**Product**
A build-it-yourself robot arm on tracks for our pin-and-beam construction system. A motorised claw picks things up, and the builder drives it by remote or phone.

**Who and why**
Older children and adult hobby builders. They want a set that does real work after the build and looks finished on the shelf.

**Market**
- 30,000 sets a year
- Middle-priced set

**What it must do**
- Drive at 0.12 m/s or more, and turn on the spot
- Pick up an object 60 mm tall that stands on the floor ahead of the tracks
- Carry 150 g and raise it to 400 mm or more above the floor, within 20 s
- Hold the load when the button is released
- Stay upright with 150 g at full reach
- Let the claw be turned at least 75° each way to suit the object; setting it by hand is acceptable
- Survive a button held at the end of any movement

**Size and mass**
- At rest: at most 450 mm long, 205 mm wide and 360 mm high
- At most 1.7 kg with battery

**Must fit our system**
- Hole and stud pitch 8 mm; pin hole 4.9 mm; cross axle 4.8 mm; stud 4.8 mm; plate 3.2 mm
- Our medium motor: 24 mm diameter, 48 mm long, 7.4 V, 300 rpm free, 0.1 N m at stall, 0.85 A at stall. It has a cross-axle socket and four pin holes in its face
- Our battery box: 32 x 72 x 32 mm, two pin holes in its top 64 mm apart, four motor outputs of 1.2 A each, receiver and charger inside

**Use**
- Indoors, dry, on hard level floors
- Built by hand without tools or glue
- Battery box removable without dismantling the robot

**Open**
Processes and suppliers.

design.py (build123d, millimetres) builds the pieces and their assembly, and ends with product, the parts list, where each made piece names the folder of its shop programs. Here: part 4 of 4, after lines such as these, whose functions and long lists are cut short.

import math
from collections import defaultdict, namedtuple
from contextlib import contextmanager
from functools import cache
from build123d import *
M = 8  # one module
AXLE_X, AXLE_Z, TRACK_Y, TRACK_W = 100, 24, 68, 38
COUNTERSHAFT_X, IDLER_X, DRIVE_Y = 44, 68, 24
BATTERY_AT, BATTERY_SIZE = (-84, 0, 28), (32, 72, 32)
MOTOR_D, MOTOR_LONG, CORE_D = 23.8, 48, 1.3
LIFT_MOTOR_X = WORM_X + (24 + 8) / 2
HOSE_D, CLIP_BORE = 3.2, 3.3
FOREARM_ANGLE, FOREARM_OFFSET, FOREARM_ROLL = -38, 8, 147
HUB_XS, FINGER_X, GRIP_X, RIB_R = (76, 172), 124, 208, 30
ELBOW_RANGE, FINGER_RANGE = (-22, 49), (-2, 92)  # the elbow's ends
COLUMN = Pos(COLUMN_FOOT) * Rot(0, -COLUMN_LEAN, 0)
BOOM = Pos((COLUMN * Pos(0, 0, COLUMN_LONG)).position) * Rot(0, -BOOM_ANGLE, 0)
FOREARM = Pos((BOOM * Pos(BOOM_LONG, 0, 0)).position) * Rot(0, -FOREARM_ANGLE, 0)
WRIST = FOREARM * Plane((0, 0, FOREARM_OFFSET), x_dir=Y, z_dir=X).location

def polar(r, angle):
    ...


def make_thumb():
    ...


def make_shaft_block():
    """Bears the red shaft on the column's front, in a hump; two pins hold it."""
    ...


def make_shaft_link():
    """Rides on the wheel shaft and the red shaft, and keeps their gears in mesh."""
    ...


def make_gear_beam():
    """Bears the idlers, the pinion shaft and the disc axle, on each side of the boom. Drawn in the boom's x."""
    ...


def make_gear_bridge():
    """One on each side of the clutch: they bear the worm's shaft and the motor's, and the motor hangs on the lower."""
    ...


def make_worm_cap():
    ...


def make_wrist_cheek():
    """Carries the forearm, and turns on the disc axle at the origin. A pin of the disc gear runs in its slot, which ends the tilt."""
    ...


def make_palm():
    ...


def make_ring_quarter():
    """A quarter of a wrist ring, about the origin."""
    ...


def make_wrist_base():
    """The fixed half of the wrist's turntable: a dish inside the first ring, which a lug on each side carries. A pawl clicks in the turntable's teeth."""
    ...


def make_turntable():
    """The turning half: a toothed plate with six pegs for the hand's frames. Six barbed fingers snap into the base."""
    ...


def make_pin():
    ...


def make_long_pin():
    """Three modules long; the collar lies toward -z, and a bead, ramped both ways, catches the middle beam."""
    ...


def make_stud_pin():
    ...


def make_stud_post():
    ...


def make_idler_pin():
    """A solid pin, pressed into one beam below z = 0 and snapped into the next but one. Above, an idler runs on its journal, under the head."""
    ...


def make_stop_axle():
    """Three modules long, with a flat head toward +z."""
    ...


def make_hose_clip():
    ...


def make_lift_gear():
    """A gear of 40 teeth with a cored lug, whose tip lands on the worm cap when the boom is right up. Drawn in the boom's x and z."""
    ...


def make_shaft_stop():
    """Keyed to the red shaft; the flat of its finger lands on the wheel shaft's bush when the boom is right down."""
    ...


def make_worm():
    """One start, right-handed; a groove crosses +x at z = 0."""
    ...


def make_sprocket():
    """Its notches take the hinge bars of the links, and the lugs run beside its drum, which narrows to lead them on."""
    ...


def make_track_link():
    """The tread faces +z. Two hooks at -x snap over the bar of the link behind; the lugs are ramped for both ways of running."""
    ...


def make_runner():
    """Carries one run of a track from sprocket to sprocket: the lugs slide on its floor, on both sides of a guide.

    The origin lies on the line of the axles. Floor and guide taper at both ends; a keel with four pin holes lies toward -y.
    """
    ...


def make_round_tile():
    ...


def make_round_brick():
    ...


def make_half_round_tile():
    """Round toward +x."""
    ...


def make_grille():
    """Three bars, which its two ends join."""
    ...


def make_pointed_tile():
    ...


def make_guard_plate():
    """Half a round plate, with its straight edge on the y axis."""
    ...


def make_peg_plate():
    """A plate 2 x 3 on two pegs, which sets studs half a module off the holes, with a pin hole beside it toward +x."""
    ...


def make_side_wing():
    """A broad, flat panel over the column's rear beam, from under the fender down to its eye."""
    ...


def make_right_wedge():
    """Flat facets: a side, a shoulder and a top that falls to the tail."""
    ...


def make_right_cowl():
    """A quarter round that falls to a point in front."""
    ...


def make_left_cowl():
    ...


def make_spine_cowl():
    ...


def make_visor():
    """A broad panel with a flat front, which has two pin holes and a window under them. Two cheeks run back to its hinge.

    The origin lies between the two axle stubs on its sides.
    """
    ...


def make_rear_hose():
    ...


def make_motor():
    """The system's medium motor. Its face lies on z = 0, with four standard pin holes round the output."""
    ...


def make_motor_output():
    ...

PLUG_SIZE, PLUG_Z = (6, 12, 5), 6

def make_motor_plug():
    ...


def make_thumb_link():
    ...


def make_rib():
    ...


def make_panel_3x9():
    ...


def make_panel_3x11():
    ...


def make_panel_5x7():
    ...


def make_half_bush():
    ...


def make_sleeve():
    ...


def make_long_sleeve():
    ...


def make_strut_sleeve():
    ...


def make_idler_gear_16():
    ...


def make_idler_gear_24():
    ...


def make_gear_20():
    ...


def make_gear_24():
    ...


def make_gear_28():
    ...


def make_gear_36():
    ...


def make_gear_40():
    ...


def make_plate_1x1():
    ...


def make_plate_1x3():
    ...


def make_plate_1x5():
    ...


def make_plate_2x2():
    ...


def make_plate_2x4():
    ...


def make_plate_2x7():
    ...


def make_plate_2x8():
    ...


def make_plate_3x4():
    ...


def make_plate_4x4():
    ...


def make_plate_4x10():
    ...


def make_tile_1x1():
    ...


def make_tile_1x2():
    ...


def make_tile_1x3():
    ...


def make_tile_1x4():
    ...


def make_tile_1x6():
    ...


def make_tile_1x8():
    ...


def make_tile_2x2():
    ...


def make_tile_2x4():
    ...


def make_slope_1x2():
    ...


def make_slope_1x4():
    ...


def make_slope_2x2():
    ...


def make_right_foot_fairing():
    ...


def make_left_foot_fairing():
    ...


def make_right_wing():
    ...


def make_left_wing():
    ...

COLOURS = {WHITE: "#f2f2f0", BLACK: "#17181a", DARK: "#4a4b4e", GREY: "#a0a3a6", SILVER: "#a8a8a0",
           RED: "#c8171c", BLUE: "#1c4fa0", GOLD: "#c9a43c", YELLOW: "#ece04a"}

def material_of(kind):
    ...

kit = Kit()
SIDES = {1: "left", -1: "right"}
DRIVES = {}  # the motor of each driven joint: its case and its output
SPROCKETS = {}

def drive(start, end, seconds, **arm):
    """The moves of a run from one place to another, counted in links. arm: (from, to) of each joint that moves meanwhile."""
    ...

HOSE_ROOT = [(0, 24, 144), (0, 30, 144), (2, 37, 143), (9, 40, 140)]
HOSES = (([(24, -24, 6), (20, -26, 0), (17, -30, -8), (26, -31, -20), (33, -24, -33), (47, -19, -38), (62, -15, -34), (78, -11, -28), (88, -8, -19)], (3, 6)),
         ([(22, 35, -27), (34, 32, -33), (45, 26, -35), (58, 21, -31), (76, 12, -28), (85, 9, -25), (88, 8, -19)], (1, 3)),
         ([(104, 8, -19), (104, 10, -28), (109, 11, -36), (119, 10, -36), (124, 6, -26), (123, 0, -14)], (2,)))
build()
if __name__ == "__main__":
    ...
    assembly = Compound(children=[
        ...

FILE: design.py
        *[place * make_gear_20() for place in kit.places["Black gear 20"]],  # Black gear 20
        *[place * make_gear_24() for place in kit.places["Black gear 24"]],  # Black gear 24
        *[place * make_gear_28() for place in kit.places["Black gear 28"]],  # Black gear 28
        *[place * make_gear_36() for place in kit.places["Black gear 36"]],  # Black gear 36
        *[place * make_gear_40() for place in kit.places["Black gear 40"]],  # Black gear 40
        *[place * make_gear_beam() for place in kit.places["Black gear beam"]],  # Black gear beam
        *[place * make_gear_bridge() for place in kit.places["Dark gear bridge"]],  # Dark gear bridge
        *[place * make_grille() for place in kit.places["Silver grille"]],  # Silver grille
        *[place * make_grille() for place in kit.places["Yellow grille"]],  # Yellow grille
        *[place * make_guard_plate() for place in kit.places["White guard plate"]],  # White guard plate
        *[place * make_half_bush() for place in kit.places["Dark half bush"]],  # Dark half bush
        *[place * make_half_bush() for place in kit.places["Gold half bush"]],  # Gold half bush
        *[place * make_half_bush() for place in kit.places["Grey half bush"]],  # Grey half bush
        *[place * make_half_bush() for place in kit.places["Silver half bush"]],  # Silver half bush
        *[place * make_half_bush() for place in kit.places["White half bush"]],  # White half bush
        *[place * make_half_round_tile() for place in kit.places["Dark half round tile"]],  # Dark half round tile
        *[place * make_hose_clip() for place in kit.places["Grey hose clip"]],  # Grey hose clip
        *[place * make_idler_gear_16() for place in kit.places["Black idler gear 16"]],  # Black idler gear 16
        *[place * make_idler_gear_24() for place in kit.places["Black idler gear 24"]],  # Black idler gear 24
        *[place * make_idler_pin() for place in kit.places["Blue idler pin"]],  # Blue idler pin
        *[place * make_left_cowl() for place in kit.places["White left cowl"]],  # White left cowl
        *[place * make_left_foot_fairing() for place in kit.places["White left foot fairing"]],  # White left foot fairing
        *[place * make_left_wing() for place in kit.places["White left wing"]],  # White left wing
        *[place * make_lift_gear() for place in kit.places["Black lift gear"]],  # Black lift gear
        *[place * make_long_pin() for place in kit.places["Black long pin"]],  # Black long pin
        *[place * make_long_pin() for place in kit.places["Blue long pin"]],  # Blue long pin
        *[place * make_long_pin() for place in kit.places["Red long pin"]],  # Red long pin
        *[place * make_long_sleeve() for place in kit.places["Dark long sleeve"]],  # Dark long sleeve
        *[place * make_motor() for place in kit.places["Dark motor"]],  # Dark motor
        *[place * make_motor_output() for place in kit.places["Red motor output"]],  # Red motor output
        *[place * make_motor_plug() for place in kit.places["Black motor plug"]],  # Black motor plug
        *[place * make_palm() for place in kit.places["Silver palm"]],  # Silver palm
        *[place * make_panel_3x9() for place in kit.places["White panel 3x9"]],  # White panel 3x9
        *[place * make_panel_3x11() for place in kit.places["White panel 3x11"]],  # White panel 3x11
        *[place * make_panel_5x7() for place in kit.places["White panel 5x7"]],  # White panel 5x7
        *[place * make_peg_plate() for place in kit.places["Grey peg plate"]],  # Grey peg plate
        *[place * make_pin() for place in kit.places["Black pin"]],  # Black pin
        *[place * make_pin() for place in kit.places["Blue pin"]],  # Blue pin
        *[place * make_pin() for place in kit.places["Grey pin"]],  # Grey pin
        *[place * make_plate_1x1() for place in kit.places["Silver plate 1x1"]],  # Silver plate 1x1
        *[place * make_plate_1x3() for place in kit.places["Silver plate 1x3"]],  # Silver plate 1x3
        *[place * make_plate_1x5() for place in kit.places["Dark plate 1x5"]],  # Dark plate 1x5
        *[place * make_plate_2x2() for place in kit.places["Dark plate 2x2"]],  # Dark plate 2x2
        *[place * make_plate_2x2() for place in kit.places["Silver plate 2x2"]],  # Silver plate 2x2
        *[place * make_plate_2x2() for place in kit.places["White plate 2x2"]],  # White plate 2x2
        *[place * make_plate_2x4() for place in kit.places["White plate 2x4"]],  # White plate 2x4
        *[place * make_plate_2x7() for place in kit.places["White plate 2x7"]],  # White plate 2x7
        *[place * make_plate_2x8() for place in kit.places["White plate 2x8"]],  # White plate 2x8
        *[place * make_plate_3x4() for place in kit.places["Dark plate 3x4"]],  # Dark plate 3x4
        *[place * make_plate_3x4() for place in kit.places["White plate 3x4"]],  # White plate 3x4
        *[place * make_plate_4x4() for place in kit.places["Dark plate 4x4"]],  # Dark plate 4x4
        *[place * make_plate_4x10() for place in kit.places["White plate 4x10"]],  # White plate 4x10
        *[place * make_pointed_tile() for place in kit.places["White pointed tile"]],  # White pointed tile
        *[place * make_rear_hose() for place in kit.places["Dark rear hose"]],  # Dark rear hose
        *[place * make_rib() for place in kit.places["Dark rib"]],  # Dark rib
        *[place * make_right_cowl() for place in kit.places["White right cowl"]],  # White right cowl
        *[place * make_right_foot_fairing() for place in kit.places["White right foot fairing"]],  # White right foot fairing
        *[place * make_right_wedge() for place in kit.places["White right wedge"]],  # White right wedge
        *[place * make_right_wing() for place in kit.places["White right wing"]],  # White right wing
        *[place * make_ring_quarter() for place in kit.places["White ring quarter"]],  # White ring quarter
        *[place * make_round_brick() for place in kit.places["Gold round brick"]],  # Gold round brick
        *[place * make_round_tile() for place in kit.places["Dark round tile"]],  # Dark round tile
        *[place * make_round_tile() for place in kit.places["Gold round tile"]],  # Gold round tile
        *[place * make_round_tile() for place in kit.places["Grey round tile"]],  # Grey round tile
        *[place * make_runner() for place in kit.places["Black runner"]],  # Black runner
        *[place * make_shaft_block() for place in kit.places["Black shaft block"]],  # Black shaft block
        *[place * make_shaft_link() for place in kit.places["Black shaft link"]],  # Black shaft link
        *[place * make_shaft_stop() for place in kit.places["Red shaft stop"]],  # Red shaft stop
        *[place * make_side_wing() for place in kit.places["White side wing"]],  # White side wing
        *[place * make_sleeve() for place in kit.places["Dark sleeve"]],  # Dark sleeve
        *[place * make_sleeve() for place in kit.places["Gold sleeve"]],  # Gold sleeve
        *[place * make_sleeve() for place in kit.places["Silver sleeve"]],  # Silver sleeve
        *[place * make_sleeve() for place in kit.places["White sleeve"]],  # White sleeve
        *[place * make_slope_1x2() for place in kit.places["Dark slope 1x2"]],  # Dark slope 1x2
        *[place * make_slope_1x2() for place in kit.places["Silver slope 1x2"]],  # Silver slope 1x2
        *[place * make_slope_1x2() for place in kit.places["White slope 1x2"]],  # White slope 1x2
        *[place * make_slope_1x4() for place in kit.places["Silver slope 1x4"]],  # Silver slope 1x4
        *[place * make_slope_2x2() for place in kit.places["Silver slope 2x2"]],  # Silver slope 2x2
        *[place * make_slope_2x2() for place in kit.places["White slope 2x2"]],  # White slope 2x2
        *[place * make_spine_cowl() for place in kit.places["White spine cowl"]],  # White spine cowl
        *[place * make_sprocket() for place in kit.places["Black sprocket"]],  # Black sprocket
        *[place * make_stop_axle() for place in kit.places["Blue stop axle"]],  # Blue stop axle
        *[place * make_strut_sleeve() for place in kit.places["Red strut sleeve"]],  # Red strut sleeve
        *[place * make_stud_pin() for place in kit.places["Blue stud pin"]],  # Blue stud pin
        *[place * make_stud_pin() for place in kit.places["Grey stud pin"]],  # Grey stud pin
        *[place * make_stud_post() for place in kit.places["Black stud post"]],  # Black stud post
        *[place * make_thumb() for place in kit.places["Dark thumb"]],  # Dark thumb
        *[place * make_thumb_link() for place in kit.places["White thumb link"]],  # White thumb link
        *[place * make_tile_1x1() for place in kit.places["Dark tile 1x1"]],  # Dark tile 1x1
        *[place * make_tile_1x1() for place in kit.places["White tile 1x1"]],  # White tile 1x1
        *[place * make_tile_1x2() for place in kit.places["Gold tile 1x2"]],  # Gold tile 1x2
        *[place * make_tile_1x2() for place in kit.places["Silver tile 1x2"]],  # Silver tile 1x2
        *[place * make_tile_1x2() for place in kit.places["White tile 1x2"]],  # White tile 1x2
        *[place * make_tile_1x3() for place in kit.places["Black tile 1x3"]],  # Black tile 1x3
        *[place * make_tile_1x3() for place in kit.places["Dark tile 1x3"]],  # Dark tile 1x3
        *[place * make_tile_1x4() for place in kit.places["Black tile 1x4"]],  # Black tile 1x4
        *[place * make_tile_1x4() for place in kit.places["Dark tile 1x4"]],  # Dark tile 1x4
        *[place * make_tile_1x4() for place in kit.places["White tile 1x4"]],  # White tile 1x4
        *[place * make_tile_1x6() for place in kit.places["White tile 1x6"]],  # White tile 1x6
        *[place * make_tile_1x8() for place in kit.places["White tile 1x8"]],  # White tile 1x8
        *[place * make_tile_2x2() for place in kit.places["Black tile 2x2"]],  # Black tile 2x2
        *[place * make_tile_2x2() for place in kit.places["Silver tile 2x2"]],  # Silver tile 2x2
        *[place * make_tile_2x2() for place in kit.places["White tile 2x2"]],  # White tile 2x2
        *[place * make_tile_2x4() for place in kit.places["Black tile 2x4"]],  # Black tile 2x4
        *[place * make_tile_2x4() for place in kit.places["White tile 2x4"]],  # White tile 2x4
        *[place * make_track_link() for place in kit.places["Black track link"]],  # Black track link
        *[place * make_turntable() for place in kit.places["Dark turntable"]],  # Dark turntable
        *[place * make_visor() for place in kit.places["White visor"]],  # White visor
        *[place * make_worm() for place in kit.places["Grey worm"]],  # Grey worm
        *[place * make_worm_cap() for place in kit.places["Dark worm cap"]],  # Dark worm cap
        *[place * make_wrist_base() for place in kit.places["Grey wrist base"]],  # Grey wrist base
        *[place * make_wrist_cheek() for place in kit.places["Dark wrist cheek"]],  # Dark wrist cheek
    ])

    bodies = defaultdict(list, carrier=[])
    for copy in kit.copies.values():
        if copy.body != "carrier":
            bodies[copy.body].append(copy.label)

    MOTOR = "medium gear motor 7.4 V, 300 rpm free, 0.1 N m at stall"
    BOUGHT = {
        "motor": {"bought": MOTOR, "grams": 29},
        "motor_output": {"bought": MOTOR, "grams": 1},
        "battery_box": {"bought": "4-channel battery box, lithium-ion 7.4 V 1000 mAh with protection, thermistor, charger, receiver and switch", "grams": 110},
        "motor_plug": {"bought": "keyed 4-pole motor plug 2 A", "grams": 1},
    }
    pieces = {}
    for copy in kit.copies.values():
        kind = copy.make.__name__.removeprefix("make_")
        made = BOUGHT.get(kind) or {"folder": kind}
        colour = copy.name.split()[0]
        finish = "black anodised aluminium" if "aluminium" in material_of(kind) else f"{COLOURS[colour]} plastic"
        pieces[copy.name] = made | {"material": material_of(kind), "finish": finish}
    pieces["Grey clutch hub"]["flexible"] = True

    def through(body, frame, *points):
        """Points of a cable, each with the way from the one before it to the one after."""
        points = [(frame * Pos(point)).position for point in points]
        ways = [(after - before).normalized() for before, after in zip(points[:1] + points, points[1:] + points[-1:])]
        return [[body, [round(v, 2) for v in point], [round(v, 3) for v in way]] for point, way in zip(points, ways)]

    def lead(y, *rest):
        """A flat lead from a plug, over the battery box and forward under the deck. Its two power cores lie side by side."""
        x, z = BATTERY_AT[0] - BATTERY_SIZE[0] / 2 - 5, BATTERY_AT[2] + PLUG_Z
        bend = [(x - 5 - dx, y, z + 7 + dz) for dx, dz in (polar(7, a) for a in range(-90, 91, 30))]
        start = through("carrier", Pos(), (x, y, z), (x - 2.5, y, z), *bend, (x, y, 48), (x + 8, y, 48), (-66, y, 48), *rest[0])
        route = start + [point for part in rest[1:] for point in part]
        core = lambda s: [[body, [px, round(py + s * CORE_D / 2, 2), pz], way] for body, (px, py, pz), way in route]
        return [{"d": CORE_D, "finish": "black rubber", "through": core(s)} for s in SIDES]

    slack = [(-30, -4, 62), (-41, -4, 78), (-47, -4, 92), (-41, -4, 108), (-35, -4, 122), (-41, -4, 136), (-41, -4, 152)]  # behind the gearbox, for what the lowered arm draws out
    motor_back = COUNTERSHAFT_X - 3.5 * M - MOTOR_LONG
    product = {
        "name": "Tracked brick-built robot arm",
        "yearly": 30000,
        "pieces": pieces,
        "bodies": dict(bodies),
        "joins": kit.joins,
        "joints": kit.joints,
        "loops": kit.loops,
        "couples": kit.couples,
        "stops": kit.stops,
        "limbs": kit.limbs,
        "followers": kit.followers,

        # Rated is half the motor's stall, less the friction of the train (dry, 0.15 to 0.2); speed is without load.
        # Tracks 3 to 1 pass 65 %, the arm 240 to 1 passes 17 %, and the claw 24 to 1 passes 25 %.
        # Peak is the stall, but for the arm: there the clutch ahead of the worm slips first, also at the ends of the travel.
        "drives": [
            *[{"joint": f"{side} track", "by": DRIVES[f"{side} track"], "rated": 0.1, "peak": 0.19, "speed": 600} for side in SIDES.values()],
            {"joint": "elbow", "by": DRIVES["elbow"], "rated": 2.0, "peak": 2.5, "speed": 7.5},
            {"joint": "claw", "by": DRIVES["claw"], "rated": 0.3, "peak": 0.6, "speed": 75},
        ],
        "tools": [{"on": "Silver palm-1", "at": [round(v, 1) for v in (WRIST * Pos(0, 0, GRIP_X)).position], "payload_kg": 0.15}],
        "rolls": {"along": [1, 0, 0], "wheels": [[name, label] for name, label in SPROCKETS.items()], "driven_by": "left track"},
        # Supply: one rail, 7.4 V and 4 A at most, from the lithium-ion pack in the battery box; its button cuts all four outputs.
        # Each output is an H-bridge in the box (1.2 A; a motor stalls at 0.85 A), with a keyed plug and a flat four-core lead:
        # A: left track motor. B: elbow motor, in the column. C: claw motor, through the elbow and the disc joint. D: right track motor.
        # The worms hold the arm and the claw; there are no brakes, encoders or sensors.
        "cables": [
            *[core for y in (DRIVE_Y, -DRIVE_Y) for core in lead(y, [(-54, y, 38), (motor_back - 10, y, AXLE_Z), (motor_back, y, AXLE_Z)])],
            *lead(M, [(-50, 5, 49)], through("carrier", COLUMN, (-48, 4, 36), (-32, 2, 27), (-18, 0, 23), (-10.5, 0, 25.5), (LIFT_MOTOR_X, 0, 31), (LIFT_MOTOR_X, 0, 36))),
            *lead(-M, [(-50, -5, 49)], through("carrier", COLUMN, (-48, -4, 40), (-40, -4, 48), *slack),
                  through("boom", BOOM, (-16, 0, 16), (0, 0, 17), (44, 0, 17), (56, 0, 20.6), (64, 1, 21), (74, M, 21.4), (112, M, 21.4), (140, M, 16), (158, M, 9), (168, M, M)),
                  through("forearm", FOREARM, (2, M, 10), (12, 4, 9), (19, 0, FOREARM_OFFSET)),
                  through("hand", WRIST, *[(0, 0, HUB_XS[0] - M / 2 - MOTOR_LONG - back) for back in (1, 0)])),
            *[{"d": HOSE_D, "finish": "black rubber", "through": root + through("boom", BOOM, *points)}
              for root, (points, clips) in zip(([], through("carrier", COLUMN, *HOSE_ROOT), []), HOSES)],
        ],
        "order": kit.groups + kit.steps,
        "show": [
            *drive(0, -3, 1.1, claw=(0, 50), elbow=(0, -8)),
            *drive(-3, 2, 1, claw=(50, 15), elbow=(-8, -15)),
            {"move": {"elbow": -20}, "seconds": 0.7},
            {"move": {"claw": FINGER_RANGE[0]}, "seconds": 0.4},
            *drive(2, -3, 4.8, elbow=(-20, 16)),
            {"move": {"forearm tilt": 18, "wrist roll": 60}, "seconds": 1},
            {"move": {"claw": FINGER_RANGE[1]}, "seconds": 1.3},
        ],
        "spec": {"size": [None, 184, 320], "grams": 1400, "volts": 7.4},
    }
